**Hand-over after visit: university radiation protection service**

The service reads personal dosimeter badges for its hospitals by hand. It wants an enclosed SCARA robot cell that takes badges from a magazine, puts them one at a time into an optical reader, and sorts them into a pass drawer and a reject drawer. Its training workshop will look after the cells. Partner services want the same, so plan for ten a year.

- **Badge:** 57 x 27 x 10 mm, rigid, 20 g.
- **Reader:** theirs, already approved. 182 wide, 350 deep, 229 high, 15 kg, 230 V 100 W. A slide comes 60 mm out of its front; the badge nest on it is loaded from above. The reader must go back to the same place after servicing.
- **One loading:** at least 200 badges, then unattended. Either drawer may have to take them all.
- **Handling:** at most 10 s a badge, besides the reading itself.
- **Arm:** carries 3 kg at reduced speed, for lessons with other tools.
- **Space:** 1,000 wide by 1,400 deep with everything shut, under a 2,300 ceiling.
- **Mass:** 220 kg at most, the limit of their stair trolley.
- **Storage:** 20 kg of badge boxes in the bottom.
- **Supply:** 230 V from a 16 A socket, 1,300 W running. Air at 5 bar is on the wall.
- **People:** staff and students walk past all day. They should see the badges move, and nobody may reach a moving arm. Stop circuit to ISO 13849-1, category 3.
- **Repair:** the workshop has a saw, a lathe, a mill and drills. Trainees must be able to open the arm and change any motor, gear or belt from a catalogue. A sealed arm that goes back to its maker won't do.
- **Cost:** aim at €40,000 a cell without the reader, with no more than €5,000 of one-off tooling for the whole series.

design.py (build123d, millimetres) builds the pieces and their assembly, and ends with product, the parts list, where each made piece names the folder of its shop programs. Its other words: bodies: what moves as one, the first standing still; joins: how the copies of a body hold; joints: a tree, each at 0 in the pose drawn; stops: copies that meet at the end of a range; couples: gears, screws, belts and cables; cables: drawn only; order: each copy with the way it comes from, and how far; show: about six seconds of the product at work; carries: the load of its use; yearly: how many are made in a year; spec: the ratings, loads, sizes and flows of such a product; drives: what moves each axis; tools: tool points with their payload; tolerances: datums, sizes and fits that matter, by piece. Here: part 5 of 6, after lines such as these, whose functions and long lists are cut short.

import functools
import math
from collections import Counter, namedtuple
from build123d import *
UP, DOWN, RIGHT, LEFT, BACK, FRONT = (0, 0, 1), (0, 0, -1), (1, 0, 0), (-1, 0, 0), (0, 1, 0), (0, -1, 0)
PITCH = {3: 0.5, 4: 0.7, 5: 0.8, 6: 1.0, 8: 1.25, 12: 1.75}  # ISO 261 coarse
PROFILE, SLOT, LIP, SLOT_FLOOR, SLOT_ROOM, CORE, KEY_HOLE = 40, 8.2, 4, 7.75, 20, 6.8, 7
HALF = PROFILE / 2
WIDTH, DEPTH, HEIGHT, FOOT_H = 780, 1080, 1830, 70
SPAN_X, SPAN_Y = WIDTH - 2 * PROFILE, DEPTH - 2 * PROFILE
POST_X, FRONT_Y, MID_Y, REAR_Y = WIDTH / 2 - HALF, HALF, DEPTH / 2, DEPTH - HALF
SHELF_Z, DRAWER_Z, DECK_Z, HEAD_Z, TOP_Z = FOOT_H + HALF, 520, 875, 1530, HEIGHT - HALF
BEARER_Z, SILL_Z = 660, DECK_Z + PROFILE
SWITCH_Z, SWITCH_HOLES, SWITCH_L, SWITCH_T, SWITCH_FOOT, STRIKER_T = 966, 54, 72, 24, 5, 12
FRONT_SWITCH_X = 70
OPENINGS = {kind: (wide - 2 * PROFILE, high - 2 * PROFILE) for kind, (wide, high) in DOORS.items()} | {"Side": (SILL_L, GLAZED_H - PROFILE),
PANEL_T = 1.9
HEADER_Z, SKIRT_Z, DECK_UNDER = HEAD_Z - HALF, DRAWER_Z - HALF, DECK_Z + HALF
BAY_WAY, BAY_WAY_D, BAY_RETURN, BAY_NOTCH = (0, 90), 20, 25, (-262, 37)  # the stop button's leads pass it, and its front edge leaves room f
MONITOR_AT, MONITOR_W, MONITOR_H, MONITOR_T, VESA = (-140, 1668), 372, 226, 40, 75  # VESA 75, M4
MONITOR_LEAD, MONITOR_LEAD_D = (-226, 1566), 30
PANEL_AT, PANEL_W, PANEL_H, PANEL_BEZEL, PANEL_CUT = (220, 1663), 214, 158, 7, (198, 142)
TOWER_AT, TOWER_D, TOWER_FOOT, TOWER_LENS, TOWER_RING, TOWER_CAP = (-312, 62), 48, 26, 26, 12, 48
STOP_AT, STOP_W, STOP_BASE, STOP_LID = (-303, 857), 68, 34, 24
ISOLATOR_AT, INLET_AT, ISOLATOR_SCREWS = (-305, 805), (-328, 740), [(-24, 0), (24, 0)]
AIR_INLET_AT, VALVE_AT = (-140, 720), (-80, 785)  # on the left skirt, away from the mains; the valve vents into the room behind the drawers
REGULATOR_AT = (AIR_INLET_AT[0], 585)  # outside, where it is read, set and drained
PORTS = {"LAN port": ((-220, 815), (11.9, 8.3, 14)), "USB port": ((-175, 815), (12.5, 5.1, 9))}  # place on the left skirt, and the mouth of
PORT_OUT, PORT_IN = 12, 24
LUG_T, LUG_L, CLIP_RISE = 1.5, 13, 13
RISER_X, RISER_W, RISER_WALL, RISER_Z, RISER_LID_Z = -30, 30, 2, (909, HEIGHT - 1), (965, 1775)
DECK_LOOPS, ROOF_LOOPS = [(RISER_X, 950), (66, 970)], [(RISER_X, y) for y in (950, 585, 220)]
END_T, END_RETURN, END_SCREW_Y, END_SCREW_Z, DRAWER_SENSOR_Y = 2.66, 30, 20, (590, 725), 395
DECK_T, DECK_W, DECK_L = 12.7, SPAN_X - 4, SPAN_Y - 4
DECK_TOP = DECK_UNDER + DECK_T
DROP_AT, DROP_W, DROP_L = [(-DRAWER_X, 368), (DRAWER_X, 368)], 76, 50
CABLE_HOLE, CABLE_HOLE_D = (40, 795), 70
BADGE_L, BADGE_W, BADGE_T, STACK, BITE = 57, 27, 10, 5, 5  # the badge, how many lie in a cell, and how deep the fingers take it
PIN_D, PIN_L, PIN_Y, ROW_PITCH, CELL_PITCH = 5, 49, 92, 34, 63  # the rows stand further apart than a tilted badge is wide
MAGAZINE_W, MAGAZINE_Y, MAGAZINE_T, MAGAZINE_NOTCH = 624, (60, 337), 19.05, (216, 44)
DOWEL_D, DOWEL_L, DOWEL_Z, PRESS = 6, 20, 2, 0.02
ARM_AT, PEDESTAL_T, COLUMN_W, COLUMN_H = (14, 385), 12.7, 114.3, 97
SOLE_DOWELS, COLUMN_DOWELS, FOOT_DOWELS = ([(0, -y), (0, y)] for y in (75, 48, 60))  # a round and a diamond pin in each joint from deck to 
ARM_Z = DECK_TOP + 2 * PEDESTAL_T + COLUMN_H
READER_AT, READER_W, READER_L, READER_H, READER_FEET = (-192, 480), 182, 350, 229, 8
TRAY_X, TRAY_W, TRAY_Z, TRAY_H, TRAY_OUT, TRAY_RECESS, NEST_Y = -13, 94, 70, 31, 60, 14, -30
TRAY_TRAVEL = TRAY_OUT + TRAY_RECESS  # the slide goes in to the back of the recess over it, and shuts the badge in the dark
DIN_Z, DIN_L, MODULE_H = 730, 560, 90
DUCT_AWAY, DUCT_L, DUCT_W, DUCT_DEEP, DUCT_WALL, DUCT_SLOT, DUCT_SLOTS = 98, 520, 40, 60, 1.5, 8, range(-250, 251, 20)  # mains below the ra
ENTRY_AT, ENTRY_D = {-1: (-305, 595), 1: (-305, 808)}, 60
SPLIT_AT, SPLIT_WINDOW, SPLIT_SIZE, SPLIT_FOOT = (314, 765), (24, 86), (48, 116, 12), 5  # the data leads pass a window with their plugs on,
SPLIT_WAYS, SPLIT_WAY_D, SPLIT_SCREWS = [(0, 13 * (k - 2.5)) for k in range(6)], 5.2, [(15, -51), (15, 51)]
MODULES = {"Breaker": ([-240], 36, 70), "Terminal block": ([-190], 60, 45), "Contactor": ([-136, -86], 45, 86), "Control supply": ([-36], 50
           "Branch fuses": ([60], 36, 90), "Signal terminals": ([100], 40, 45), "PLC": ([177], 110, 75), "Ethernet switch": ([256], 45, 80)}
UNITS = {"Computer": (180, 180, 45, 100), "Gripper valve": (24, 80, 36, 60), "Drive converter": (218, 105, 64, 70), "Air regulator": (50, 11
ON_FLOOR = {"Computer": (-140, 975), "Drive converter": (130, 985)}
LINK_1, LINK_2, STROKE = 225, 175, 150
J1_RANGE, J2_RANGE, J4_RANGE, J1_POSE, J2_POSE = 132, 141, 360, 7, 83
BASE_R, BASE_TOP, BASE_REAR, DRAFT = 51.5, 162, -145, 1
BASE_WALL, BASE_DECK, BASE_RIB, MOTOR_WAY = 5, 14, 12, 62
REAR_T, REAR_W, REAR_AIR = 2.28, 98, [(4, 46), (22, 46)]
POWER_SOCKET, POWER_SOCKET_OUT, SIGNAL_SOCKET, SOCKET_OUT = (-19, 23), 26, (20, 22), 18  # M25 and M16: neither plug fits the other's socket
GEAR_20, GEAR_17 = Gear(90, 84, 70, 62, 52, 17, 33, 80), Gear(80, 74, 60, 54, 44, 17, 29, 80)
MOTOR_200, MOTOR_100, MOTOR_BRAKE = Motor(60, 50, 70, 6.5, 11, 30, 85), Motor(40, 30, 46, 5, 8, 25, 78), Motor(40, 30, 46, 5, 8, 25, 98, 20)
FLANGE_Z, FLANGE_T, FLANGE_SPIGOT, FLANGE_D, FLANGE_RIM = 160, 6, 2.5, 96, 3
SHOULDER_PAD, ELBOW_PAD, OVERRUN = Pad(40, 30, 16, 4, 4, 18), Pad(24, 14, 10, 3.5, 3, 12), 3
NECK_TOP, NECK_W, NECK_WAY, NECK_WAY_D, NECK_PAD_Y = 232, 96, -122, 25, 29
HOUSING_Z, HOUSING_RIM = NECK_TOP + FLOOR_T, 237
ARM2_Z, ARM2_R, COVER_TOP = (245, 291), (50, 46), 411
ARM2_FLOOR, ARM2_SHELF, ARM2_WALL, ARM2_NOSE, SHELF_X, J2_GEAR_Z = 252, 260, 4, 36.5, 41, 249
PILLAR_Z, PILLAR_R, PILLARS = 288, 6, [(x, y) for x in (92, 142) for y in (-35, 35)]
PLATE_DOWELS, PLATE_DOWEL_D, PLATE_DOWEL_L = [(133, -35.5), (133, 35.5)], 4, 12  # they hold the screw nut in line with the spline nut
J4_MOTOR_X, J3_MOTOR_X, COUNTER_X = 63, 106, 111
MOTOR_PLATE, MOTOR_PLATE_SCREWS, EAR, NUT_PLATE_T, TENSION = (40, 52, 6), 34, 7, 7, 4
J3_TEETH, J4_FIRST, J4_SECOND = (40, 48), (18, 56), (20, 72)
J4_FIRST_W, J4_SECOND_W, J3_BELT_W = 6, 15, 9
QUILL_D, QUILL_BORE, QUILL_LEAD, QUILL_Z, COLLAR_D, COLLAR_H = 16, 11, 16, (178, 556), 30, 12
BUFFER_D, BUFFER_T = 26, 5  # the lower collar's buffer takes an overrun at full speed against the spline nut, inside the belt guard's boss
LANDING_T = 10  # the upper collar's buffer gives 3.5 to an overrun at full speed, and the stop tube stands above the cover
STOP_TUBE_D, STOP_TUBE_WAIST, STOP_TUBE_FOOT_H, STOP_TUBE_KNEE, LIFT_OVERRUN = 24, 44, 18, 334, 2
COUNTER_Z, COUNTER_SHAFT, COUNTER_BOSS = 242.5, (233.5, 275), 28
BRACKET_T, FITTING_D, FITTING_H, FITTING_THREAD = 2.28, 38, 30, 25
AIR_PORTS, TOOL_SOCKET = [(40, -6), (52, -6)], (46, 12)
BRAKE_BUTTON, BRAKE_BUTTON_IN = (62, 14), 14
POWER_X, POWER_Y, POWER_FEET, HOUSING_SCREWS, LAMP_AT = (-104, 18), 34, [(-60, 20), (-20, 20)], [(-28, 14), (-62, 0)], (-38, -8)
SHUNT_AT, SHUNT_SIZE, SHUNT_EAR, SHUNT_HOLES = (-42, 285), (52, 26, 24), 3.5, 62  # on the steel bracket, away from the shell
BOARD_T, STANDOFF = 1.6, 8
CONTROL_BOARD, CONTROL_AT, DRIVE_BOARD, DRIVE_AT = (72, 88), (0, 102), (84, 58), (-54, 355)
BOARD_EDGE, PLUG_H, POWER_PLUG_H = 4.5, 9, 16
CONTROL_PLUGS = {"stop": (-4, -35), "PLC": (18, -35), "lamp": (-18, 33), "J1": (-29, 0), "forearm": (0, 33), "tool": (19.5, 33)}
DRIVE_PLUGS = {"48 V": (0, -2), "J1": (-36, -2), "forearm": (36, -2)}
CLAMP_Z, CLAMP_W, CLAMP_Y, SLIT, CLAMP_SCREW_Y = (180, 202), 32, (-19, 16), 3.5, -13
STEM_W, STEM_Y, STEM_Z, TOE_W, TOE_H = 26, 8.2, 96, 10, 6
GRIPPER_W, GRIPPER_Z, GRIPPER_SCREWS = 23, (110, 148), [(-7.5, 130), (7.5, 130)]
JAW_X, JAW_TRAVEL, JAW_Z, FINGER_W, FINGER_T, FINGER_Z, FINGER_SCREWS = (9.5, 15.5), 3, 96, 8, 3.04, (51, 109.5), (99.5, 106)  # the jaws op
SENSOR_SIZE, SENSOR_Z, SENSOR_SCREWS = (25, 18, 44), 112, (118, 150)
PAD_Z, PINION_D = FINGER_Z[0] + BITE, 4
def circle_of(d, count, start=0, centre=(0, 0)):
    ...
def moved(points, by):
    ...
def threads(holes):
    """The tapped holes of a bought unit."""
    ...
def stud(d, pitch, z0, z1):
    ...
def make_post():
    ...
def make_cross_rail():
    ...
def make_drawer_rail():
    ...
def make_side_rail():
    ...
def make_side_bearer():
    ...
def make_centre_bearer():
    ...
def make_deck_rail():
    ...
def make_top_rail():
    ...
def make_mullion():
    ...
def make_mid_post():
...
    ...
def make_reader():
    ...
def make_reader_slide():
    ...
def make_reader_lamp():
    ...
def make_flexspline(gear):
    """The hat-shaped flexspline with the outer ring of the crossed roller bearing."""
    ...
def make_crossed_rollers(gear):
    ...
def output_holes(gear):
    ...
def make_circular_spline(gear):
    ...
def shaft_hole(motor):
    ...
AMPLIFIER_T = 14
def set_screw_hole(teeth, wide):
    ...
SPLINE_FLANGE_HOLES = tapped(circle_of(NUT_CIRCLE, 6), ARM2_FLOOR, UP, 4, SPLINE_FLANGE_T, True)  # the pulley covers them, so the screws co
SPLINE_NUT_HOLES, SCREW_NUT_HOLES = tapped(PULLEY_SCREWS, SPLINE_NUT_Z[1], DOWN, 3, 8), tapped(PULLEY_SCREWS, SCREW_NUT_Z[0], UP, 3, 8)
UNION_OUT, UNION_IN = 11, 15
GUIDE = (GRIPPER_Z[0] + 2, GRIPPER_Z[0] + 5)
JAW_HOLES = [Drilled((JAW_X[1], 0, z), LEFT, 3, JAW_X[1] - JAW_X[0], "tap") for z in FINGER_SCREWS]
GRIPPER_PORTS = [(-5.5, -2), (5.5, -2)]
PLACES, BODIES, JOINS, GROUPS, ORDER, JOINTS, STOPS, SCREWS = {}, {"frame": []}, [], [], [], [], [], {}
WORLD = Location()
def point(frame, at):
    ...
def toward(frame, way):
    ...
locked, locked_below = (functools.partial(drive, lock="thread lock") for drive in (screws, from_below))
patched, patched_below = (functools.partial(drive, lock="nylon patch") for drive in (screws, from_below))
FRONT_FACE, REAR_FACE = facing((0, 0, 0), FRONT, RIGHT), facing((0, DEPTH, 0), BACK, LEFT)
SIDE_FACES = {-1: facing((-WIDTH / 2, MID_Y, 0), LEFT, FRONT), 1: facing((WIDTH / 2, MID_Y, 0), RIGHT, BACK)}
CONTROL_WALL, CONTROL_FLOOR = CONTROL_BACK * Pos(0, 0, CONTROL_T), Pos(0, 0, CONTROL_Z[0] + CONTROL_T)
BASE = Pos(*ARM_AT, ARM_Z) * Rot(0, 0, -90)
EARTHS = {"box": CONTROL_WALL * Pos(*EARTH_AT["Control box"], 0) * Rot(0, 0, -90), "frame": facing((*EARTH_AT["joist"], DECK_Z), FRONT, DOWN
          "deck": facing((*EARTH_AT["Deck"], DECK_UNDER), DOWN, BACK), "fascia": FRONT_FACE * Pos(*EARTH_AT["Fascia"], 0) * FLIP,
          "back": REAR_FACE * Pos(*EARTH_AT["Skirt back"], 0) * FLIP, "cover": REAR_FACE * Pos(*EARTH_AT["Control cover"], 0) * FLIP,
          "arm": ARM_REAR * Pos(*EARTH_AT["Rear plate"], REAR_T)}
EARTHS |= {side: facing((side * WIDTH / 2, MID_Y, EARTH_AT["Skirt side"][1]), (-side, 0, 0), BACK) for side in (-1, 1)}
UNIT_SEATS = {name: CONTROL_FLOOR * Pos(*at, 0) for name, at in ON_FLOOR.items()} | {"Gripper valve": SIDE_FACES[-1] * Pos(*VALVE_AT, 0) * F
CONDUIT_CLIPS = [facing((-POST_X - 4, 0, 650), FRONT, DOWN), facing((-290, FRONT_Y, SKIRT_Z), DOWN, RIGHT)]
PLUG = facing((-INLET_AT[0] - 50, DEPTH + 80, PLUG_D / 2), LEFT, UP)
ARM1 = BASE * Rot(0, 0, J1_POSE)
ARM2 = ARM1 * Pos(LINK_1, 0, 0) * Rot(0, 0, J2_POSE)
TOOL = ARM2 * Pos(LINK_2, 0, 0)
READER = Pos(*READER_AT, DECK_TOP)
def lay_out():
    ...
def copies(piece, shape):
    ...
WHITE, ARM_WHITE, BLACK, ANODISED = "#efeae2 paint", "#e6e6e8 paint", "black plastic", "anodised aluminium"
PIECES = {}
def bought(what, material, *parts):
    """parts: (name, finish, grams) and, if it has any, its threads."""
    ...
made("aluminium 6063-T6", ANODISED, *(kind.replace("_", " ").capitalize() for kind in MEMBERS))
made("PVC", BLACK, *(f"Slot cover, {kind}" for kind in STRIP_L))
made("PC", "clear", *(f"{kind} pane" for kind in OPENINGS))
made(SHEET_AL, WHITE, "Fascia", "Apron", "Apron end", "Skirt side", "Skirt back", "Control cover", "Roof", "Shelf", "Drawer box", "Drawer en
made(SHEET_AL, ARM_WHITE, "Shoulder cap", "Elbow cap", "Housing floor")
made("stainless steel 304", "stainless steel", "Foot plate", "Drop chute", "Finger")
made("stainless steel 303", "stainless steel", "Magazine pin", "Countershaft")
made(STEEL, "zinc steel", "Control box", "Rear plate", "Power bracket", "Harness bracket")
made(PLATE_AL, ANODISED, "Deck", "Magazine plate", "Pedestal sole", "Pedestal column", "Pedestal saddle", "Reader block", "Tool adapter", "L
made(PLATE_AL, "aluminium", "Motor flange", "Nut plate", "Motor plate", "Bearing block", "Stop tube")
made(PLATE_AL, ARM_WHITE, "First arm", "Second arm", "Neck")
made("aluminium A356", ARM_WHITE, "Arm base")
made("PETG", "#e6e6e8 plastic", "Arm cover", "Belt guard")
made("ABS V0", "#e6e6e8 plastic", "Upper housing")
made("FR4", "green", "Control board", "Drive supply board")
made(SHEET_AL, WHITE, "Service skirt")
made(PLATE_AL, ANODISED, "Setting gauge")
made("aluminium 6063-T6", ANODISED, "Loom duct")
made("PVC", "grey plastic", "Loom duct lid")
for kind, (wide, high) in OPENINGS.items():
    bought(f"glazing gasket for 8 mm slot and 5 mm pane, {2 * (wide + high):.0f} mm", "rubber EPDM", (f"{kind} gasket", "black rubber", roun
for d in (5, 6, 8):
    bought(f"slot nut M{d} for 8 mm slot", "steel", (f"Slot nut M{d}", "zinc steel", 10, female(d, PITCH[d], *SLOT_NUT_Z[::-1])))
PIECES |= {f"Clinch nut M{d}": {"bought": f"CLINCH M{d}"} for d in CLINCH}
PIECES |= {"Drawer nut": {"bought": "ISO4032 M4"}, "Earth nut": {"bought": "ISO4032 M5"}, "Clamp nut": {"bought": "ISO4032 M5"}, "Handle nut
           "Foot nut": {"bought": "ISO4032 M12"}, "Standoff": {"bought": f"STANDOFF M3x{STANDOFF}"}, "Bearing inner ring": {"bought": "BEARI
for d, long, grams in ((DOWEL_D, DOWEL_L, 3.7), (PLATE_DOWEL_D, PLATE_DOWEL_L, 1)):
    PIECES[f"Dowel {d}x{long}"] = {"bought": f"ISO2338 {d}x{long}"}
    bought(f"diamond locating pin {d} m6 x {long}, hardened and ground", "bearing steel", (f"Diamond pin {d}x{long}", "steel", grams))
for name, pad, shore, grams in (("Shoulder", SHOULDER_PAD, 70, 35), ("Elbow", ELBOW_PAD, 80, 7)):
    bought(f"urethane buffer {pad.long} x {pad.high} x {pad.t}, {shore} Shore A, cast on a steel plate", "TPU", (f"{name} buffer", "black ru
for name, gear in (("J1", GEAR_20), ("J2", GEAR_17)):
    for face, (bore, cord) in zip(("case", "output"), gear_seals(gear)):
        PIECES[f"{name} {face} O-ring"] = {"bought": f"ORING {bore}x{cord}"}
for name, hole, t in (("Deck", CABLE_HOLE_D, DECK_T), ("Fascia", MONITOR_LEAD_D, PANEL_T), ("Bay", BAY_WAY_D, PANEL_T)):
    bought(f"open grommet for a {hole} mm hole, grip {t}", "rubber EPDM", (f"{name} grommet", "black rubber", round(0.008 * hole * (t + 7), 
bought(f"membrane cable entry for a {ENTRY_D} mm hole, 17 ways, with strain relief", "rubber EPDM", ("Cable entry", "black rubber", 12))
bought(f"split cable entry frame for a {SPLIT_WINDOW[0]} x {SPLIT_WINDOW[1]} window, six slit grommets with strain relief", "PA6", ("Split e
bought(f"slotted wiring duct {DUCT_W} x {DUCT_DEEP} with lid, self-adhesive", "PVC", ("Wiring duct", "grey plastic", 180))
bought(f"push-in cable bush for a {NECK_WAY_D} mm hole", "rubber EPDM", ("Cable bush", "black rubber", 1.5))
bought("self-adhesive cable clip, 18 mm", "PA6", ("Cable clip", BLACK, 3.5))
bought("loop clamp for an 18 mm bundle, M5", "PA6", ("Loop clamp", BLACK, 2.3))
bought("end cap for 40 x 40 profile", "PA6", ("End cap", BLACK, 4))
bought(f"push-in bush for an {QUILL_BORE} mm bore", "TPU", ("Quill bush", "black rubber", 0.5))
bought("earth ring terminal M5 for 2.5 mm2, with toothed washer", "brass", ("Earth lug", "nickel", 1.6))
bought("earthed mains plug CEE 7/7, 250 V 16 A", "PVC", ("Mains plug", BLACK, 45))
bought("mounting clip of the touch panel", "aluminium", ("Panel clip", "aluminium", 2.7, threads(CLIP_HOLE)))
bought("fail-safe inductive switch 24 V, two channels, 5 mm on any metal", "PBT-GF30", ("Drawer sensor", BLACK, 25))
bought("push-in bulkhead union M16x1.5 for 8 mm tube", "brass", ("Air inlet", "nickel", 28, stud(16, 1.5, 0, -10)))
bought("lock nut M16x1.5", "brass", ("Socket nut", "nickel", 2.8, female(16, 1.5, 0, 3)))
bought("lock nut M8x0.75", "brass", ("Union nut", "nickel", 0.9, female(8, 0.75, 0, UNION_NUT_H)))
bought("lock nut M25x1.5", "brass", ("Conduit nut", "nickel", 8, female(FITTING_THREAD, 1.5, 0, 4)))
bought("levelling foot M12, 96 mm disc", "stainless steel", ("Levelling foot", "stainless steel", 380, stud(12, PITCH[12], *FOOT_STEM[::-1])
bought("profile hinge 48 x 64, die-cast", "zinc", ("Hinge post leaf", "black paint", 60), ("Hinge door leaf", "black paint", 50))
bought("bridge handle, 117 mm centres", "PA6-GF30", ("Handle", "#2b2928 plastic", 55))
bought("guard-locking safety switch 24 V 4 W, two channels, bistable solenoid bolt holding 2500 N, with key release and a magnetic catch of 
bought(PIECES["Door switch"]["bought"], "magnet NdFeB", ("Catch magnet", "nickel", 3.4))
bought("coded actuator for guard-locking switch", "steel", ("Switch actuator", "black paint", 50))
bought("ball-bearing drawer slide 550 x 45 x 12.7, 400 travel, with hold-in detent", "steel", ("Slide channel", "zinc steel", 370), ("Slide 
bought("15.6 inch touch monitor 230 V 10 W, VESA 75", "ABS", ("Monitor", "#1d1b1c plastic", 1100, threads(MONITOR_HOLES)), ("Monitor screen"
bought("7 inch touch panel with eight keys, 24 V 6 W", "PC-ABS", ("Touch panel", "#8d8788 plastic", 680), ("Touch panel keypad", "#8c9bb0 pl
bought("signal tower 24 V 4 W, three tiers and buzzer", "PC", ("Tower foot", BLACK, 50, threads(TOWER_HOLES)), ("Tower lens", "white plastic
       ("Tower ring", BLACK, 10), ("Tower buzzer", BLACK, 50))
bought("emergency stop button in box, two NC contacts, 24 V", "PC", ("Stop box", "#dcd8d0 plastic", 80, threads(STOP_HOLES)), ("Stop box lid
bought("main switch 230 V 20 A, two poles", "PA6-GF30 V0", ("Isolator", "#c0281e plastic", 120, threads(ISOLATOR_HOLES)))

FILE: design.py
bought("cable gland M16x1.5", "PA6", ("Inlet gland", "grey plastic", 8, stud(16, 1.5, 0, -10)))
bought("keyed power socket M25x1.5, two poles and earth, 63 V 50 A", "brass", ("Power socket", "nickel", 75, stud(FITTING_THREAD, 1.5, 0, -10)))
bought("keyed signal socket M16x1.5, twelve poles, 30 V 2 A", "brass", ("Signal socket", "nickel", 18, stud(16, 1.5, 0, -10)))
for name, socket in zip(PORTS, ("RJ45", "USB type A")):
    bought(f"bulkhead coupler M25x1.5, {socket}", "PA6", (name, BLACK, 20, stud(FITTING_THREAD, 1.5, 0, -10)))
bought("top-hat rail 35 x 7.5, EN 60715", "steel", ("Top-hat rail", "zinc steel", 185))
for name, what, grams in (("Breaker", "circuit breaker 230 V C16, two poles", 220), ("Control supply", "power supply 230 V to 24 V 5 A", 600), ("Terminal block", "terminal block with earth terminals", 120),
                          ("Contactor", "contactor 230 V 12 A AC-3, coil 24 V 4 W, with a mirror contact and a make contact", 350), ("Signal terminals", "terminal block for 24 V, twelve ways", 70),
                          ("Branch fuses", "electronic fuse 24 V, four channels set to 1, 1, 2 and 2 A", 120),
                          ("PLC", "PLC 24 V 12 W, 14 inputs, 10 outputs", 420), ("Ethernet switch", "Ethernet switch 24 V 3 W, five ports", 170),
                          ("Safety relay", "two-channel safety relay 24 V 4 W, with instant contacts, two sets of delayed contacts and a feedback loop", 320)):
    bought(what, "PC-ABS V0", (name, "grey plastic", grams))
for name, what, grams in (("Computer", "fanless computer 230 V 40 W, with two LAN and four USB sockets", 1400), ("Air regulator", "filter regulator 0.5 to 8 bar with gauge", 250), ("Gripper valve", "5/2 solenoid valve 24 V 1 W with pressure switch and exhaust silencers", 100),
                          ("Drive converter", "power supply 230 V to 48 V 1000 W, 3000 W for 5 s, with fan", 1500)):
    bought(what, "aluminium", (name, "dark grey paint", grams, threads(unit_holes(name))))
bought("OSL reader and eraser 230 V 100 W, with motor-driven slide and its encoder", "steel", ("Reader", "#232021 paint", 14500), ("Reader slide", "#2e2c2d plastic", 450), ("Reader lamp", "#7fbf30 plastic", 0.05))

for name, gear, grams in (("J1", GEAR_20, (450, 350, 130, 50)), ("J2", GEAR_17, (335, 235, 80, 40))):
    bought(f"strain wave reducer size {20 if gear is GEAR_20 else 17}, ratio {gear.ratio}, with crossed roller bearing", "alloy steel", (f"{name} flexspline", "steel" if name == "J1" else "blackened steel", grams[0]),
           (f"{name} circular spline", "steel", grams[1], threads(output_holes(gear))), (f"{name} wave generator", "steel", grams[2]), (f"{name} crossed rollers", "steel", grams[3]))
for name, what, motor, grams in (("J1", "200 W 0.64 N m, oil-tight shaft", MOTOR_200, (640, 170, 70)), ("J2", "100 W 0.32 N m", MOTOR_100, (310, 80, 35)),
                                 ("J3", "100 W 0.32 N m, 24 V brake 0.32 N m", MOTOR_BRAKE, (310, 90, 35)), ("J4", "100 W 0.32 N m", MOTOR_100, (310, 80, 35))):
    bought(f"{name} servo motor 48 V {what}, 5000 rpm, with batteryless multi-turn absolute encoder, and amplifier with safe torque off", "aluminium", (f"{name} motor", "black paint", grams[0]),
           (f"{name} rotor", "steel", grams[1], *([threads(shaft_hole(motor))] if name in ("J1", "J2") else [])), (f"{name} amplifier", "#1f6b3a plastic", grams[2]),
           (f"{name} encoder", BLACK, motor.side / 2), (f"{name} encoder disc", "glass", 2.5), *[("J3 brake", "steel", 160), ("J3 brake disc", "blackened steel", 8)] * (name == "J3"))
bought(PIECES["J1 motor"]["bought"], "rubber NBR", ("J1 shaft seal", "black rubber", 3))
for teeth, wide in ((J3_TEETH[0], J3_BELT_W), (J4_FIRST[0], J4_FIRST_W), (J4_FIRST[1], J4_FIRST_W), (J4_SECOND[0], J4_SECOND_W)):
    bought(f"timing pulley GT3 3M, {teeth} teeth, 8 mm D-bore", "aluminium", (f"Pulley {teeth} teeth", "aluminium", round(0.0019 * teeth ** 2 * (wide + 1)), threads(set_screw_hole(teeth, wide))))
for name, long, wide in (("Lift belt", 270, J3_BELT_W), ("Roll belt", 276, J4_SECOND_W), ("Countershaft belt", 213, J4_FIRST_W)):
    bought(f"toothed belt GT3 {long}-3M-{wide}, 3 mm pitch", "rubber CR", (name, "black rubber", round(0.0027 * long * wide)))
bought("ball screw spline 16 x 16, hollow; spline nut with caged balls and tapped flange", "bearing steel", ("Quill", "steel", 300), ("Screw nut housing", "steel", 190), ("Screw nut", "steel", 230, threads(SCREW_NUT_HOLES)),
       ("Spline nut housing", "steel", 175, threads(SPLINE_FLANGE_HOLES)), ("Spline nut", "steel", 225, threads(SPLINE_NUT_HOLES)))
bought("clamp collar 16 mm, with its screw", "aluminium", ("Stop collar", "aluminium", 18))
bought("swivel fitting M25x1.5 for 28 mm corrugated conduit", "PA6", ("Conduit fitting", BLACK, 22, stud(FITTING_THREAD, 1.5, 0, -9)))
bought("indicator lamp 24 V 0.5 W, amber", "PC", ("Arm lamp", "#ff6a1e plastic", 8, stud(8, 0.75, 0, -6)))
bought("push-in bulkhead union M8x0.75 for 4 mm tube", "brass", ("Air union", "nickel", 8, stud(8, 0.75, 0, -9)))
bought(f"urethane buffer ring {BUFFER_D} x {BUFFER_T}, 90 Shore A", "TPU", ("Lift buffer", "black rubber", 1.9))
bought(f"urethane buffer ring {STOP_TUBE_D} x {LANDING_T}, 90 Shore A", "TPU", ("Landing buffer", "black rubber", 2.9))
bought("push button M8x0.75, 24 V 1 A, momentary, two change-over contacts", "brass", ("Brake button", "nickel", 6, stud(8, 0.75, 0, -6)))
bought("shunt regulator for a 48 V motor rail, cuts in at 53 V, with braking resistor", "aluminium", ("Shunt regulator", "aluminium", 65))
bought("keyed sensor socket M8, four poles", "brass", ("Tool socket", "nickel", 6, stud(8, 0.75, 0, -6)))
bought("parallel gripper: air cylinder of 10 mm bore, jaws geared by rack and pinion, 6 mm stroke, position sensor", "aluminium", ("Gripper", "aluminium", 48), ("Gripper pinion", "steel", 0.4),
       *((f"{side} jaw", "steel", 8, threads(JAW_HOLES)) for side in ("Left", "Right")))
bought("laser distance sensor 24 V 1 W", "aluminium", ("Height sensor", "black paint", 35))
bought("spring plunger M5 with soft pad", "brass", ("Plunger body", "brass", 7, stud(5, PITCH[5], STEM_Z + TOE_H - 0.5, STEM_Z)), ("Plunger rod", "steel", 6), ("Plunger pad", "#b5483c plastic", 1))


# ================================================================ Motion
def axis(name, on, moves, frame, at, limits=None, kind="hinge", way=UP):
    return {"name": name, "type": kind, "on": on, "moves": moves, "at": point(frame, at), "axis": toward(frame, way)} | ({"range": limits} if limits else {})


ARM_JOINTS = [
    axis("J1", "frame", "first arm", BASE, (0, 0, J1_SEAT), [-J1_RANGE - J1_POSE, J1_RANGE - J1_POSE]),
    axis("J2", "first arm", "second arm", ARM2, (0, 0, J2_SEAT), [-J2_RANGE - J2_POSE, J2_RANGE - J2_POSE]),
    axis("J4", "second arm", "spline nut", TOOL, (0, 0, ARM2_Z[0]), [-J4_RANGE, J4_RANGE]),
    axis("J3", "spline nut", "quill", TOOL, (0, 0, ARM2_Z[0]), [-STROKE, 0], "slide"),
    axis("grip", "quill", "right jaw", TOOL, (JAW_X[0], 0, GUIDE[0]), [0, JAW_TRAVEL], "slide", LEFT),
    axis("left jaw", "quill", "left jaw", TOOL, (-JAW_X[0], 0, GUIDE[0]), [0, JAW_TRAVEL], "slide", RIGHT),
    axis("pinion", "quill", "pinion", TOOL, (0, 0, GUIDE[0])),
    axis("J1 rotor", "frame", "J1 rotor", BASE, (0, 0, FLANGE_Z)),
    axis("J2 rotor", "second arm", "J2 rotor", ARM2, (0, 0, ARM2_SHELF)),
    axis("screw nut", "second arm", "screw nut", TOOL, (0, 0, PILLAR_Z)),
    axis("J3 rotor", "second arm", "J3 rotor", ARM2, (J3_MOTOR_X, 0, PILLAR_Z)),
    axis("countershaft", "second arm", "countershaft", ARM2, (COUNTER_X, 0, COUNTER_Z)),
    axis("J4 rotor", "second arm", "J4 rotor", ARM2, (J4_MOTOR_X, 0, ARM2_FLOOR)),
    axis("reader slide", "frame", "reader slide", READER, (TRAY_X, 0, TRAY_Z), [0, TRAY_TRAVEL], "slide", BACK),
]
COUPLES = [
    {"follows": "J1 rotor", "drive": "J1", "ratio": GEAR_20.ratio + 1, "between": ["J1 wave generator-1", "J1 circular spline-1"], "unit": True},
    {"follows": "J2 rotor", "drive": "J2", "ratio": -GEAR_17.ratio - 1, "between": ["J2 wave generator-1", "J2 circular spline-1"], "unit": True},
    {"follows": "screw nut", "drive": "J3", "ratio": -360 / QUILL_LEAD, "between": ["Screw nut-1", "Quill-1"], "unit": True},  # it also turns with J4, one to one
    {"follows": "J3 rotor", "drive": "screw nut", "between": ["Pulley 40 teeth-1", "Lift pulley-1"], "belt": "Lift belt-1"},
    {"follows": "countershaft", "drive": "J4", "between": ["Pulley 20 teeth-1", "Roll pulley-1"], "belt": "Roll belt-1"},
    {"follows": "J4 rotor", "drive": "countershaft", "between": ["Pulley 18 teeth-1", "Pulley 56 teeth-1"], "belt": "Countershaft belt-1"},
    {"follows": "pinion", "drive": "grip", "ratio": 360 / (math.pi * PINION_D), "between": ["Gripper pinion-1", "Right jaw-1"], "unit": True},
    {"follows": "left jaw", "drive": "pinion", "ratio": math.pi * PINION_D / 360, "between": ["Left jaw-1", "Gripper pinion-1"], "unit": True},
]
DRIVES = [
    {"joint": "J1", "by": ["J1 motor-1", "J1 rotor-1"], "rated": 34, "peak": 74, "speed": 370, "brake": False},
    {"joint": "J2", "by": ["J2 motor-1", "J2 rotor-1"], "rated": 18, "peak": 43, "speed": 370, "brake": False},
    {"joint": "J3", "by": ["J3 motor-1", "J3 rotor-1"], "rated": 83, "peak": 250, "speed": 1000, "brake": True, "with": "J4"},
    {"joint": "J4", "by": ["J4 motor-1", "J4 rotor-1"], "rated": 3, "peak": 9, "speed": 2600, "brake": False},
    {"joint": "grip", "by": ["Gripper-1", "Right jaw-1"], "rated": 22, "peak": 22, "speed": 40, "brake": False},  # both jaws together, at 5 bar
    {"joint": "reader slide", "by": ["Reader-1", "Reader slide-1"], "rated": 20, "peak": 40, "speed": 100, "brake": False},
]


def swing(shoulder, forearm):
    """Joint values for two link directions, counted from straight at the doors; the jaws stay fore and aft."""
    return {"J1": round(shoulder - J1_POSE, 2), "J2": round(forearm - shoulder - J2_POSE, 2), "J4": round(-forearm, 2)}


def over(x, y, elbow):
    """Joint values that bring the quill over a place on the deck; elbow is 1 or -1."""
    ahead, aside = ARM_AT[1] - y, x - ARM_AT[0]
    bend = elbow * math.acos((ahead ** 2 + aside ** 2 - LINK_1 ** 2 - LINK_2 ** 2) / (2 * LINK_1 * LINK_2))
    shoulder = math.atan2(aside, ahead) - math.atan2(LINK_2 * math.sin(bend), LINK_1 + LINK_2 * math.cos(bend))
    return swing(math.degrees(shoulder), math.degrees(shoulder + bend))


def move(seconds, values):
    return {"move": values, "seconds": seconds}

NEST = (READER_AT[0] + TRAY_X, READER_AT[1] + NEST_Y)
TO_NEST, TO_STACK = (round(DECK_TOP + top - BITE - ARM_Z - FINGER_Z[0], 1) for top in (TRAY_Z + TRAY_H, MAGAZINE_T + STACK * BADGE_T))
DECK_PINS = [[*at, DECK_T / 2] for at in on_deck(SOLE_DOWELS)]
CARRY, SHUT = -40, JAW_X[1] - BADGE_W / 2
SHOW = [  # a badge goes from the magazine into the reader, and on to the pass drawer
    move(0.5, over(CELL_PITCH, PIN_Y + 2.5 * ROW_PITCH, 1)), move(0.5, {"J3": TO_STACK}), move(0.1, {"grip": SHUT}), move(0.4, {"J3": 0}),
    move(0.4, swing(-62, 20)), move(0.2, swing(-60, -25)), move(0.2, swing(-46, -46)), move(0.2, swing(-33, -90)), move(0.3, swing(-30, -150)),
    move(0.4, over(*NEST, -1)), move(0.3, {"J3": TO_NEST}), move(0.1, {"grip": 0}), move(0.3, {"J3": 0}),
    move(0.8, {"reader slide": TRAY_TRAVEL}), move(0.8, {"reader slide": 0}), move(0.3, {"J3": TO_NEST}), move(0.1, {"grip": SHUT}), move(0.3, {"J3": CARRY}),
    move(0.4, over(*DROP_AT[0], -1)), move(0.3, {"J3": -STROKE}), move(0.1, {"grip": 0}), move(0.3, {"J3": 0}),
]

# ================================================================ Cables
# Rails: 230 V 16 A from the plug through isolator and breaker to the terminal block: drive converter (5 A, 11 A at the drives' peak), reader, computer, monitor, control supply.
#   All mains gear is in the control box; the arm carries nothing over 48 V.
#   48 V 21 A, 62 A for 5 s, from the drive converter through the power socket (4 mm2) to the drive supply board. At their peak torques and speeds the drives take 47 A:
#     J1 18 A (15 A fuse, 1.5 mm2), and J2 10, J3 8 and J4 11 A (25 A fuse, 2.5 mm2). A shunt regulator in the J1 lead burns what they give back when they brake.
#   24 V 5 A from the control supply, all through the branch fuses. It stays on in a stop.
#     2 A: PLC, Ethernet switch, tower and valve (0.9 A). 2 A: safety relay, contactors, switches and locks (1.3 A). 1 A: touch panel (0.3 A).
#     1 A: the arm, through the signal socket (0.6 A). On the control board a 0.2 A resettable fuse feeds lamp and tool lead, and a 0.75 A one the amplifiers' logic and the brake button.
#   Earth: from the terminal block to a lug each on control box, cover, frame, deck, fascia and the three skirts; in the 48 V lead to the arm's rear plate.
# J1 to J4: each motor and its encoder plug into their own amplifier; one 48 V cable and one bus cable run to J1's, and one of each to J2's and on to J4's and J3's.
#   The encoders count turns without power. Their zero is set by hand, with the fingers closed in the setting gauge.
# The PLC commands the control board by RS-485; the control board runs the amplifiers by CAN. Height and jaw sensors: control board inputs, by the tool lead.
# Stop button, four door switches (door shut and bolt shot) and two drawer switches: the safety relay's two channels.
#   Its instant contacts have the control board brake all axes, in 0.1 s from full speed.
#   Its first delayed contacts, 0.2 s later, open both safe-torque-off lines, which run to the four amplifiers in the bus cable without passing the controller,
#     and drop two contactors in series in the converter's feed; it resets only when both their mirror contacts have closed (category 3, stop category 1).
#   Its second delayed contacts, 2 s later, let the PLC draw the door bolts back; by then an arm that only coasts (0.5 s) stands too. Without power the bolts stay as they are, and a key draws them.
# J3 brake: its 24 V passes a make contact of each contactor, then the control board's switch and two cores of the bus cable, so it closes in a stop whatever the controller does.
#   While the button on the forearm is held, it changes both ends of the coil over to the amplifiers' logic supply, and the quill moves by hand with the doors open.
# The valve's pressure switch and the safety relay's state: PLC inputs.
# Computer: reader, video, the monitor's touch screen, Ethernet switch, and the LAN and USB ports on the left skirt. All leads with moulded plugs leave the box by the split entry.
# Air, 5 bar: regulator, inlet and valve (a PLC output) on the left skirt; then rear plate, conduit, hollow quill, gripper. None of it enters the control box.
BLUE, GREY, EARTH = "#1f6fc0 plastic", "grey rubber", "#8fb52a plastic"


def way(body, frame, *points):
    """Places along a cable: (x, y, z), or (x, y, z, direction)."""
    return [[body, point(frame, p[:3]), *([toward(frame, p[3])] if len(p) > 3 else [])] for p in points]


def fixed(*points):
    return way("frame", WORLD, *points)


def cable(d, finish, *stretches):
    return {"d": d, "finish": finish, "through": [place for stretch in stretches for place in stretch]}


def backward(stretch):
    return [[body, at, *([-v for v in heading] for heading in rest)] for body, at, *rest in stretch[::-1]]


def in_box(*points):
    """Places in the control box: across, up, and out from its wall."""
    return way("frame", CONTROL_WALL, *points)


MAINS, LOW = -1, 1  # the lower and the upper duct
TAKEN = Counter()


def terminal(name, side, copy=0):
    """The next free terminal on a unit's lower or upper face, in line with a slot of the duct: across, and out from the wall."""
    places, wide, _ = MODULES[name]
    slots = [x for x in DUCT_SLOTS if abs(x - places[copy]) < wide / 2 - 4]
    row, column = divmod(TAKEN[name, side, copy], len(slots))
    TAKEN[name, side, copy] += 1
    return slots[column], 12 + 5 * row


def to_duct(at, side, toward_x):
    """From a terminal through its slot, and round into the duct."""
    (x, out), duct, turn = at, DIN_Z + side * DUCT_AWAY, math.copysign(1, toward_x - at[0])
    bend = [(x + turn * 20, duct + side * 2, out, (turn, 0, 0))] * (abs(toward_x - x) > 45)
    return in_box((x, DIN_Z + side * MODULE_H / 2, out, (0, side, 0)), (x, duct - side * 18, out, (0, side, 0)), *bend)


def jumper(side, first, second, copies=(0, 0)):
    a, b = terminal(first, side, copies[0]), terminal(second, side, copies[1])
    span = abs(b[0] - a[0])
    arch = [((a[0] + b[0]) / 2, DIN_Z + side * (DUCT_AWAY - 18 + span / 2), (a[1] + b[1]) / 2)] * (span <= 45)
    return to_duct(a, side, b[0]) + in_box(*arch) + backward(to_duct(b, side, a[0]))


def from_duct(name, side, end=-1):
    """From a unit along its duct and out of one end."""
    x = end * (DUCT_L / 2 + 5)
    return to_duct(terminal(name, side), side, x) + in_box((x, DIN_Z + side * DUCT_AWAY, 40, (end, 0, 0)))


def entry(side, k):
    """Out through the k-th way of a cable entry, into the room behind the drawers."""
    x, z = moved([ENTRY_WAYS[k][:2]], ENTRY_AT[side])[0]
    return in_box((x, z, 12, DOWN), (x, z, -45, DOWN))


def leaving(name, side, k):
    return from_duct(name, side) + entry(side, k)


def on_unit(name, dx=0, dy=0):
    """A lead's end on top of a unit."""
    high = UNITS[name][2]
    return way("frame", UNIT_SEATS[name], (dx, dy, high + 18, DOWN), (dx, dy, high, DOWN))


def on_switch(dz):
    """A patch lead's end on the front of the Ethernet switch."""
    (x,), _, high = MODULES["Ethernet switch"]
    return in_box((x, DIN_Z + dz, DIN_H + high + 20, DOWN), (x, DIN_Z + dz, DIN_H + high, DOWN))


def split_entry(k):
    """Out through the k-th way of the split entry."""
    x, z = moved(SPLIT_WAYS, SPLIT_AT)[k]
    return in_box((x, z, SPLIT_SIZE[2] + 8, DOWN), (x, z, -30, DOWN))


def from_computer(k):
    """Round the far end of the rail, to the split entry."""
    return backward(on_unit("Computer", -75, 12 * k - 18)) + in_box((290, 665, 78 + 12 * k), (SPLIT_AT[0], 712 + 8 * k, 58 + 12 * k)) + split_entry(k)


def on_port(name):
    return way("frame", SIDE_FACES[-1], (*PORTS[name][0], -PORT_IN - 20, UP), (*PORTS[name][0], PANEL_T - PORT_IN, UP))


def riser(k, side=1):
    """The k-th place in the deck's cable hole, from the right or the left."""
    x, y = (circle_of(50, 12, 0, CABLE_HOLE) + circle_of(22, 5, 45, CABLE_HOLE))[k]
    return fixed((x + 70 * side, y + 5, 805), (x, y, DECK_UNDER - 15, UP), (x, y, DECK_TOP + 10, UP))


def to_arm(y, z, out):
    return way("frame", BASE, (BASE_REAR - 90, y, z - 15), (BASE_REAR - REAR_T - out, y, z, RIGHT))


def under_roof(k):
    dx, dz = (circle_of(12.4, 7, 51) + [(0, 0)])[k]
    return fixed(*((x + dx, y, HEIGHT - CLIP_RISE + dz, FRONT) for x, y in ROOF_LOOPS))


def to_header(k):
    """Mains, earth, locks and 24 V: over the deck, up the duct and forward under the roof."""
    (x, y), (dx, dz) = DECK_LOOPS[0], circle_of(10, 5, 45)[k]
    middle = DEPTH - PROFILE - RISER_W / 2
    return (riser(12 + k) + fixed((x + 48 + dx, y - 105, DECK_TOP + 38 + dz), (x + dx, y, DECK_TOP + CLIP_RISE + dz, BACK), *((x + dx, middle - dz, z, UP) for z in RISER_LID_Z))
            + under_roof((0, 1, 2, 3, 7)[k]))


def data_to_header(k):
    """The three data leads hang beside the duct, between a clamp on the deck and one under the roof, with too little slack to be pulled into the arm's reach."""
    (x, y), (dx, dz) = DECK_LOOPS[1], circle_of(6, 3)[k]
    bow = ((79, 1005, 960), (105, 1005, 1035), (114, 1005, 1102), (102, 1005, 1175), (81, 1005, 1235), (8, 1003, 1480), (-2, 998, 1730))
    return (riser(1 + k, -1) + fixed((x - 10 + dx, y - 115, DECK_TOP + 32 + dz), (x + dx, y, DECK_TOP + CLIP_RISE + dz, BACK), *((bx + dx, by - dz, z) for bx, by, z in bow))
            + under_roof(6 - k))


def to_monitor(dx):
    x, z = MONITOR_LEAD[0] + dx, MONITOR_LEAD[1]
    return fixed((x + 36, 70, 1788), (x, 36, 1680), (x, 14, z + 4, FRONT), (x, -8, z + 8), (x, -13, MONITOR_AT[1] - 75, UP))


def on_lug(name):
    return way("frame", EARTHS[name], (LUG_L + 18, 0, 6), (LUG_L, 0, 3, LEFT))


def in_neck(k=None):
    x, y = (NECK_WAY, 0) if k is None else circle_of(15.5, 6, 0, (NECK_WAY, 0))[k]
    return way("frame", BASE, (x, y, BASE_TOP - BASE_DECK - 2, UP), (x, y, HOUSING_Z + 6, UP))


ARCH = ((0.08, 82), (0.27, 125), (0.5, 138), (0.73, 125), (0.92, 82))  # share of the first link, height over the covers


def in_conduit(k=None):
    x, y = (0, 0) if k is None else circle_of(11, 5)[k]
    low = 12 if k is None else -12
    return (way("frame", BASE, (x, y, POWER_TOP + low, UP), (x, y, POWER_TOP + FITTING_H + 4, UP))
            + way("first arm", ARM1, *((share * LINK_1 + x * math.cos(share * math.pi), y, COVER_TOP + high - x * math.sin(share * math.pi)) for share, high in ARCH))
            + way("first arm", ARM1, (LINK_1 - x, y, HARNESS_TOP + FITTING_H + 4, DOWN))
            + way("second arm", ARM1, (LINK_1 - x, y, HARNESS_TOP + low, DOWN)))


def in_base(*points):
    return way("frame", BASE, *points)


def in_forearm(*points):
    return way("second arm", ARM2, *points)


def in_housing(k):
    return in_base((-112, -16 - 4 * k, 285), (-70, -24 - 3 * k, 330), (-15, -14, 362 + 2 * k))


def down_quill(k):
    x, y = circle_of(4.8, 3, 90, QUILL)[k]
    return way("quill", ARM2, (x - 45, y, QUILL_Z[1] + 52), (x, y, QUILL_Z[1] + 6, DOWN), (x, y, QUILL_Z[0] - 2, DOWN))


def on_control(plug):
    y, z = moved([CONTROL_PLUGS[plug]], CONTROL_AT)[0]
    return in_base((BASE_REAR - REAR_T + STANDOFF + BOARD_T + PLUG_H - 2, y, z, RIGHT))


def on_drive_board(plug):
    x, z = moved([DRIVE_PLUGS[plug]], DRIVE_AT)[0]
    return in_base((x, POWER_Y - STANDOFF - BOARD_T - POWER_PLUG_H + 2, z, FRONT))


J1_PLUG_Z, J2_PLUG_Z, J4_PLUG_Z = FLANGE_Z - MOTOR_200.long - AMPLIFIER_T, ARM2_SHELF + MOTOR_100.long + AMPLIFIER_T, ARM2_FLOOR + MOTOR_PLATE[2] + MOTOR_100.long + AMPLIFIER_T
J3_PLUG = (J3_MOTOR_X - MOTOR_100.side / 2 - AMPLIFIER_T, PILLAR_Z + NUT_PLATE_T + MOTOR_PLATE[2] + 77)
SHUNT_FACE, ISOLATOR_BACK = POWER_Y - BRACKET_T - SHUNT_SIZE[2], PANEL_T - 50
CONVERTER_FACE = ON_FLOOR["Drive converter"][1] - UNITS["Drive converter"][1] / 2
PORT_Y = {name: MID_Y - at[0] for name, (at, _) in PORTS.items()}
CONVERTER_FEED = terminal("Contactor", MAINS, 1)
STOP_END = (STOP_AT[0] - STOP_W / 2 - STOP_GLAND[2], -PANEL_T - STOP_GLAND[1], STOP_AT[1] + STOP_GLAND[0])
STOP_RUN = [(*STOP_END, LEFT), (-392, -21, 842), (-382, -15, 795), (-374, -13, 740), (*point(CONDUIT_CLIPS[0], (0, 0, CLIP_RISE)), DOWN), (-374, -13, 570), (-368, -13, 512), (-340, -6, 488),
            (*point(CONDUIT_CLIPS[1], (0, 0, CLIP_RISE)), RIGHT), (-165, 58, 482)]
CABLES = [
    # mains
    cable(9, "black rubber", fixed((*point(PLUG, (0, 0, 0)), RIGHT), (-INLET_AT[0], DEPTH + 80, 80, UP), (-INLET_AT[0], DEPTH + 80, 660, UP)),
          way("frame", REAR_FACE, (*INLET_AT, 22, DOWN), (*INLET_AT, -15, DOWN), (INLET_AT[0] + 6, 750, -85), (ISOLATOR_AT[0] - 8, ISOLATOR_AT[1], ISOLATOR_BACK, UP))),
    cable(7, GREY, jumper(MAINS, "Breaker", "Terminal block")),
    cable(7, GREY, way("frame", REAR_FACE, (ISOLATOR_AT[0] + 8, ISOLATOR_AT[1], ISOLATOR_BACK, DOWN)), in_box((-298, 740, 85), (-298, 665, 45)), backward(from_duct("Breaker", MAINS))),
    cable(6, GREY, jumper(MAINS, "Terminal block", "Contactor")),
    cable(5, GREY, jumper(MAINS, "Terminal block", "Control supply")),
    cable(6, GREY, jumper(MAINS, "Contactor", "Contactor", (0, 1))),
    cable(6, GREY, in_box(*((CONVERTER_FEED[0], z, CONVERTER_FEED[1], FRONT) for z in (DIN_Z - MODULE_H / 2, DIN_Z - DUCT_AWAY - 24))), fixed((-CONVERTER_FEED[0], CONVERTER_FACE, 572, BACK))),
    cable(7, "black rubber", leaving("Terminal block", MAINS, 1), riser(7), fixed((-45, 810, 965), (-105, 880, 960), (-140, READER_AT[1] + READER_L, 950, FRONT))),
    cable(6, "black rubber", from_duct("Terminal block", MAINS, 1), in_box((315, 628, 80), (275, 625, 150)), on_unit("Computer", -75, 70)),
    cable(5, "black rubber", leaving("Terminal block", MAINS, 2), to_header(2), to_monitor(0)),
    # 48 V
    cable(10, "black rubber", fixed((ON_FLOOR["Drive converter"][0] + UNITS["Drive converter"][0] / 2, 950, 590, RIGHT)), entry(MAINS, 14), riser(8), to_arm(*POWER_SOCKET, POWER_SOCKET_OUT)),
    # earth
    *[cable(3.5, EARTH, from_duct("Terminal block", MAINS), in_box(*over), on_lug(name)) for name, over in (("box", []), ("back", [(-285, 650, 130)]), ("cover", [(-280, 625, 110), (-200, 650, 160)]))],
    *[cable(3.5, EARTH, leaving("Terminal block", MAINS, k), fixed(*over), on_lug(name)) for k, name, over in (
        (3, "frame", [(220, 800, 720)]), (4, "deck", [(200, 790, 700), (20, 825, 800)]), (5, -1, [(200, 780, 690), (0, 740, 705), (-320, 625, 705)]), (6, 1, [(310, 760, 640), (335, 660, 715)]))],
    cable(3.5, EARTH, leaving("Terminal block", MAINS, 7), to_header(3), fixed((-190, 80, 1775)), on_lug("fascia")),
    cable(3, EARTH, in_base((BASE_REAR + 8, *POWER_SOCKET, RIGHT), (-118, -14, 32), (-126, -4, 48)), way("frame", EARTHS["arm"], (LUG_L, 0, 3, LEFT))),
    # 24 V
    cable(5, GREY, jumper(LOW, "Control supply", "Branch fuses")),
    cable(4, "black rubber", leaving("Branch fuses", LOW, 0), to_header(0), fixed((190, 75, 1786), (PANEL_AT[0] + 20, 62, 1700), (PANEL_AT[0] + 20, 39 - PANEL_T, PANEL_AT[1], FRONT))),
    *[cable(4, GREY, jumper(LOW, "Branch fuses", name)) for name in ("PLC", "Safety relay", "Ethernet switch", "Signal terminals", "Contactor")],
    *[cable(4, GREY, jumper(LOW, "PLC", name)) for name in ("Safety relay", "Ethernet switch", "Signal terminals")],
    cable(7, GREY, leaving("Signal terminals", LOW, 12), riser(10), to_arm(*SIGNAL_SOCKET, SOCKET_OUT)),
    cable(4, "black rubber", leaving("PLC", LOW, 4), to_header(1), fixed((-220, 100, 1780), (*TOWER_AT, HEIGHT - 20, UP), (*TOWER_AT, HEIGHT + 16, UP))),
    cable(4, GREY, leaving("PLC", LOW, 1), fixed((230, 730, 835), (-240, 630, 825)), on_unit("Gripper valve", 0, -28)),
    # data
    cable(5, GREY, backward(on_unit("Computer", -75, 45)), in_box((240, 670, 138)), on_switch(-15)),
    *[cable(5, GREY, from_computer(k), fixed((-318, PORT_Y[name] + 40, 770)), on_port(name)) for k, name in enumerate(("USB port", "LAN port"))],
    cable(5, "black rubber", from_computer(2), fixed((-250, 805, 765)), riser(6, -1), fixed((-40, 830, 985), (-120, 900, 990), (-170, READER_AT[1] + READER_L, 985, FRONT))),
    *[cable(5, "black rubber", from_computer(3 + k), fixed((-250, 812, 778 + 10 * k)), data_to_header(1 + k), to_monitor(dx)) for k, dx in enumerate((7, -7))],
    cable(5, "black rubber", backward(on_switch(15)), in_box((295, 785, 115)), split_entry(5), fixed((-250, 820, 800)), data_to_header(0),
          fixed((180, 75, 1790), (PANEL_AT[0], 62, 1700), (PANEL_AT[0], 39 - PANEL_T, PANEL_AT[1], FRONT))),
    # stop circuit
    *[cable(4, GREY, jumper(LOW, "Safety relay", "Contactor", (0, k))) for k in range(2)],
    cable(4, GREY, jumper(LOW, "Contactor", "Contactor", (0, 1))),
    cable(4, GREY, jumper(LOW, "Signal terminals", "Contactor", (0, 1))),
    cable(4, GREY, jumper(LOW, "Signal terminals", "Safety relay")),
    cable(16, "black plastic", fixed(*STOP_RUN)),
    *[cable(4, finish, fixed(STOP_RUN[-1], (BAY_WAY[0] - 80, BAY_WAY[1] - 20 + dy, 448 - dx), *((BAY_WAY[0] + dx, BAY_WAY[1] + dy, SKIRT_Z + dz, UP) for dz in (-14, 10)),
                             (BAY_WAY[0] + dx, 160, 548 - dy), (BAY_WAY[0] + dx, 300, 542 - dy), (x2 + 90, 480, 530), (x2 + 230, 720, 740)), backward(leaving("Safety relay", LOW, k)))
      for finish, dx, dy, x2, k in (("#c0281e plastic", -3.5, -2, 0, 10), ("black rubber", 0, 4, 25, 9), ("#5873b4 plastic", 3.5, -2, 40, 8))],  # up through the bay's cover, and back between the drawers
    *[cable(5, "black rubber", leaving("Safety relay", LOW, k), riser(place), fixed((200 * s + 20, 850 if s > 0 else 900, DECK_TOP + 6), (315 * s, 760 if s > 0 else 840, DECK_TOP + 6, FRONT), (325 * s, 590, DECK_TOP + 6, FRONT),
                                                                                   (s * (SPAN_X / 2 - 12), MID_Y, SWITCH_Z - SWITCH_L / 2, UP))) for s, k, place in ((-1, 5, 5), (1, 6, 0))],
    cable(5, "black rubber", leaving("Safety relay", LOW, 11), to_header(4), fixed((160, 70, 1785), (165, 50, 1600), (FRONT_SWITCH_X + SWITCH_L / 2, PROFILE + 12, HEAD_Z, LEFT))),
    cable(5, "black rubber", fixed((FRONT_SWITCH_X - SWITCH_L / 2, PROFILE + 12, HEAD_Z), (SWITCH_L / 2 - FRONT_SWITCH_X, PROFILE + 12, HEAD_Z))),
    *[cable(4, GREY, leaving("Safety relay", LOW, k), fixed(*over, (350 * s, 520, 705), (s * POST_X, DRAWER_SENSOR_Y + 16, BEARER_Z + HALF + 10, FRONT)))
      for s, k, over in ((-1, 15, [(200, 780, 760), (-260, 610, 725)]), (1, 7, []))],
    # air
    cable(8, BLUE, way("frame", SIDE_FACES[-1], (REGULATOR_AT[0], REGULATOR_AT[1] + UNITS["Air regulator"][1] / 2, 40, BACK), (AIR_INLET_AT[0], AIR_INLET_AT[1] - 28, 52, BACK),
                       (*AIR_INLET_AT, 20, DOWN), (*AIR_INLET_AT, -45, DOWN), (AIR_INLET_AT[0] + 30, AIR_INLET_AT[1] + 18, -85)), on_unit("Gripper valve", 0, 28)),
    *[cable(4, BLUE, backward(on_unit("Gripper valve", 0, 8 - 16 * k)), fixed((-220, 660, 780 + 12 * k)), riser(9 + 2 * k, -1), to_arm(*REAR_AIR[k], UNION_OUT)) for k in range(2)],
    *[cable(4, BLUE, in_base((BASE_REAR - REAR_T + UNION_IN, *REAR_AIR[k], RIGHT), (-108, REAR_AIR[k][0], 62), (-108, 8 * k - 4, 115)), in_neck(3 - k), in_housing(k), in_conduit(k),
            in_forearm((14, -6 + 5 * k, 380), (AIR_PORTS[k][0] - 8, AIR_PORTS[k][1], 376), (*AIR_PORTS[k], HARNESS_TOP - UNION_IN, UP))) for k in range(2)],
    *[cable(4, BLUE, in_forearm((*AIR_PORTS[k], HARNESS_TOP + UNION_OUT, UP), (AIR_PORTS[k][0] - 14, -10, 450), (30 + 14 * k, -10, 535), (80, -6, QUILL_Z[1] + 51)), down_quill(1 + k),
            way("quill", TOOL, (*GRIPPER_PORTS[k], GRIPPER_Z[1] + 8, DOWN))) for k in range(2)],
    # inside the arm
    cable(28, "black plastic", in_conduit()),
    cable(9, GREY, in_base((BASE_REAR + 8, *POWER_SOCKET, RIGHT), (-98, -18, 55), (-102, -6, 105)), in_neck(), in_base((-112, -10, 300), (-72, -20, 345)), backward(on_drive_board("48 V"))),
    *[cable(5, GREY, in_base((BASE_REAR + 8, *SIGNAL_SOCKET, RIGHT), (-108, 8 + 18 * k, 45)), backward(on_control(plug))) for k, plug in enumerate(("stop", "PLC"))],
    cable(6, GREY, on_drive_board("J1"), in_base((-84, -8, 335), (SHUNT_AT[0] - 15, SHUNT_FACE + 8, SHUNT_AT[1] + SHUNT_SIZE[1] / 2, DOWN))),
    cable(6, GREY, in_base((SHUNT_AT[0], SHUNT_FACE, SHUNT_AT[1], FRONT), (-65, -14, 285), (-102, -6, 272)), backward(in_neck(0)), in_base((-95, 8, 110), (-60, 8, 42), (-8, 8, 40), (-8, 0, J1_PLUG_Z, UP))),
    cable(5, GREY, on_control("J1"), in_base((-85, -28, 80), (-50, -10, 36), (8, -8, 38), (8, 0, J1_PLUG_Z, UP))),
    cable(3, GREY, on_control("lamp"), in_base((-120, -12, 138)), in_neck(4), in_base((-115, -28, 295), (-60, -32, 355), (*LAMP_AT, POWER_TOP - 6, UP))),
    cable(7, GREY, on_drive_board("forearm"), in_base((-10, -8, 368)), in_conduit(2), in_forearm((-8, 0, J2_PLUG_Z, DOWN))),
    cable(5, GREY, on_control("forearm"), in_base((-120, -3, 138)), in_neck(5), in_housing(2), in_conduit(3), in_forearm((8, 0, J2_PLUG_Z, DOWN))),
    cable(3, GREY, on_control("tool"), in_base((-118, 12, 138)), in_neck(1), in_housing(3), in_conduit(4), in_forearm((14, 10, 380), (38, 12, 384), (*TOOL_SOCKET, HARNESS_TOP - 6, UP))),
    *[cable(d, GREY, in_forearm((x, 2 * s, J2_PLUG_Z, UP), (x + 14, 10 * s, 370), (J4_MOTOR_X + x - 14, 10 * s, 368), (J4_MOTOR_X + x - 3, 0, J4_PLUG_Z, DOWN))) for d, x, s in ((6, -8, -1), (5, 8, 1))],
    *[cable(d, GREY, in_forearm((J4_MOTOR_X + x - 2, 2 * s, J4_PLUG_Z, UP), (J4_MOTOR_X - 8, 7 * s, 366), (J3_PLUG[0], 8 * s, J3_PLUG[1], RIGHT))) for d, x, s in ((5, -8, -1), (5, 5, 1))],
    cable(3, GREY, in_forearm((*BRAKE_BUTTON, HARNESS_TOP - BRAKE_BUTTON_IN, DOWN), (BRAKE_BUTTON[0] + 3, 16, 380), (J3_PLUG[0] + AMPLIFIER_T - 8 - BOARD_T, 17, J3_PLUG[1] - 4, RIGHT))),
    cable(3, "black rubber", in_forearm((*TOOL_SOCKET, HARNESS_TOP + 10, UP), (50, 12, 525), (85, 6, QUILL_Z[1] + 51)), down_quill(0),
          way("quill", TOOL, (10, 2, 169), (19, 10, 167), (14, 24, 168), (6, CLAMP_Y[1] + 9, SENSOR_Z + SENSOR_SIZE[2], DOWN))),
    cable(3, "black rubber", way("quill", TOOL, (0, 2.4, QUILL_Z[0] - 2, DOWN), (9, 0, 168), (20, 0, 155), (20, 0, 132), (JAW_X[1] - 0.5, 0, GUIDE[1] + 2, DOWN))),
]

if __name__ == "__main__":
    lay_out()

    PIECES |= {name: {"bought": f"{HEADS[kind][0]} M{d}x{long}", "finish": "zinc steel"} for name, (kind, d, long) in SCREWS.items()}
    assembly = Compound(children=[
        *copies("Post", make_post()),  # Post
        *copies("Cross rail", make_cross_rail()),  # Cross rail
        *copies("Side rail", make_side_rail()),  # Side rail
        *copies("Levelling foot", make_levelling_foot()),  # Levelling foot
        *copies("Foot nut", make_foot_nut()),  # Foot nut
        *copies("Foot plate", make_foot_plate()),  # Foot plate
        *copies("Shelf", make_shelf()),  # Shelf
        *copies("Slot nut M5", make_slot_nut(5)),  # Slot nut M5
        *copies("Mullion", make_mullion()),  # Mullion
        *copies("Centre bearer", make_centre_bearer()),  # Centre bearer
        *copies("Side bearer", make_side_bearer()),  # Side bearer
        *copies("Drawer rail", make_drawer_rail()),  # Drawer rail
        *copies("Bay cover", make_bay_cover()),  # Bay cover
        *copies("Bay grommet", make_grommet(BAY_WAY_D, PANEL_T)),  # Bay grommet
        *copies("Top-hat rail", make_top_hat_rail()),  # Top-hat rail
        *copies("Control box", make_control_box()),  # Control box
        *copies("Clinch nut M4", make_clinch_nut(4)),  # Clinch nut M4
        *copies("Cable entry", make_cable_entry()),  # Cable entry
        *copies("Split entry half", make_split_entry_half()),  # Split entry half
        *copies("Wiring duct", make_wiring_duct()),  # Wiring duct
        *copies("Earth lug", make_earth_lug()),  # Earth lug
        *copies("Earth nut", make_earth_nut()),  # Earth nut
        *copies("Breaker", make_module("Breaker")),  # Breaker
        *copies("Control supply", make_module("Control supply")),  # Control supply
        *copies("Terminal block", make_module("Terminal block")),  # Terminal block
        *copies("PLC", make_module("PLC")),  # PLC
        *copies("Safety relay", make_module("Safety relay")),  # Safety relay
        *copies("Branch fuses", make_module("Branch fuses")),  # Branch fuses
        *copies("Contactor", make_module("Contactor")),  # Contactor
        *copies("Signal terminals", make_module("Signal terminals")),  # Signal terminals
        *copies("Ethernet switch", make_module("Ethernet switch")),  # Ethernet switch
        *copies("Computer", make_unit("Computer")),  # Computer
        *copies("Drive converter", make_unit("Drive converter")),  # Drive converter
        *copies("Air regulator", make_unit("Air regulator")),  # Air regulator
        *copies("Gripper valve", make_gripper_valve()),  # Gripper valve
        *copies("Deck rail", make_deck_rail()),  # Deck rail
        *copies("Mid post", make_mid_post()),  # Mid post
        *copies("Sill", make_sill()),  # Sill
        *copies("Side pane", make_side_pane()),  # Side pane
        *copies("Side gasket", gasket(*OPENINGS["Side"])),  # Side gasket
        *copies("Top rail", make_top_rail()),  # Top rail
        *copies("Rear pane", make_rear_pane()),  # Rear pane
        *copies("Rear gasket", gasket(*OPENINGS["Rear"])),  # Rear gasket
        *copies("Apron", make_apron()),  # Apron
        *copies("Apron end", make_apron_end()),  # Apron end
        *copies("Stop box", make_stop_box()),  # Stop box
        *copies("Stop box lid", make_stop_box_lid()),  # Stop box lid
        *copies("Stop button", make_stop_button()),  # Stop button
        *copies("Stop box gland", make_stop_box_gland()),  # Stop box gland
        *copies("Slide channel", make_slide_channel()),  # Slide channel
        *copies("Slide runner", make_slide_runner()),  # Slide runner
        *copies("Drawer box", make_drawer_box()),  # Drawer box
        *copies("Drawer end", make_drawer_end()),  # Drawer end
        *copies("Drawer nut", make_drawer_nut()),  # Drawer nut
        *copies("Drawer front", make_drawer_front()),  # Drawer front
        *copies("Handle", make_handle()),  # Handle
        *copies("Handle nut", make_handle_nut()),  # Handle nut
        *copies("Drawer sensor", make_drawer_sensor()),  # Drawer sensor
        *copies("Deck", make_deck()),  # Deck
        *copies("Deck grommet", make_grommet(CABLE_HOLE_D, DECK_T)),  # Deck grommet
        *copies("Loop clamp", make_loop_clamp()),  # Loop clamp
        *copies("Loom duct", make_loom_duct()),  # Loom duct
        *copies("Loom duct lid", make_loom_duct_lid()),  # Loom duct lid
        *copies("Drop chute", make_drop_chute()),  # Drop chute
        *copies("Dowel 6x20", make_dowel(DOWEL_D, DOWEL_L)),  # Dowel 6x20
        *copies("Diamond pin 6x20", make_dowel(DOWEL_D, DOWEL_L, DOWEL_Z + DOWEL_L - PEDESTAL_T)),  # Diamond pin 6x20
        *copies("Dowel 4x12", make_dowel(PLATE_DOWEL_D, PLATE_DOWEL_L)),  # Dowel 4x12
        *copies("Diamond pin 4x12", make_dowel(PLATE_DOWEL_D, PLATE_DOWEL_L, PLATE_DOWEL_L / 2)),  # Diamond pin 4x12
        *copies("Slot nut M8", make_slot_nut(8)),  # Slot nut M8
        *copies("Pedestal column", make_pedestal_column()),  # Pedestal column
        *copies("Pedestal sole", make_pedestal_sole()),  # Pedestal sole
        *copies("Pedestal saddle", make_pedestal_saddle()),  # Pedestal saddle
        *copies("Magazine plate", make_magazine_plate()),  # Magazine plate
        *copies("Magazine pin", make_magazine_pin()),  # Magazine pin
        *copies("Setting gauge", make_setting_gauge()),  # Setting gauge
        *copies("Reader block", make_reader_block()),  # Reader block
        *copies("Lock nut", make_lock_nut()),  # Lock nut
        *copies("Reader", make_reader()),  # Reader
        *copies("Reader slide", make_reader_slide()),  # Reader slide
        *copies("Reader lamp", make_reader_lamp()),  # Reader lamp
        *copies("Neck", make_neck()),  # Neck
        *copies("Arm base", make_arm_base()),  # Arm base
        *copies("Shoulder buffer", make_buffer(SHOULDER_PAD)),  # Shoulder buffer
        *copies("J1 flexspline", make_flexspline(GEAR_20)),  # J1 flexspline
        *copies("J1 crossed rollers", make_crossed_rollers(GEAR_20)),  # J1 crossed rollers
        *copies("J1 circular spline", make_circular_spline(GEAR_20)),  # J1 circular spline
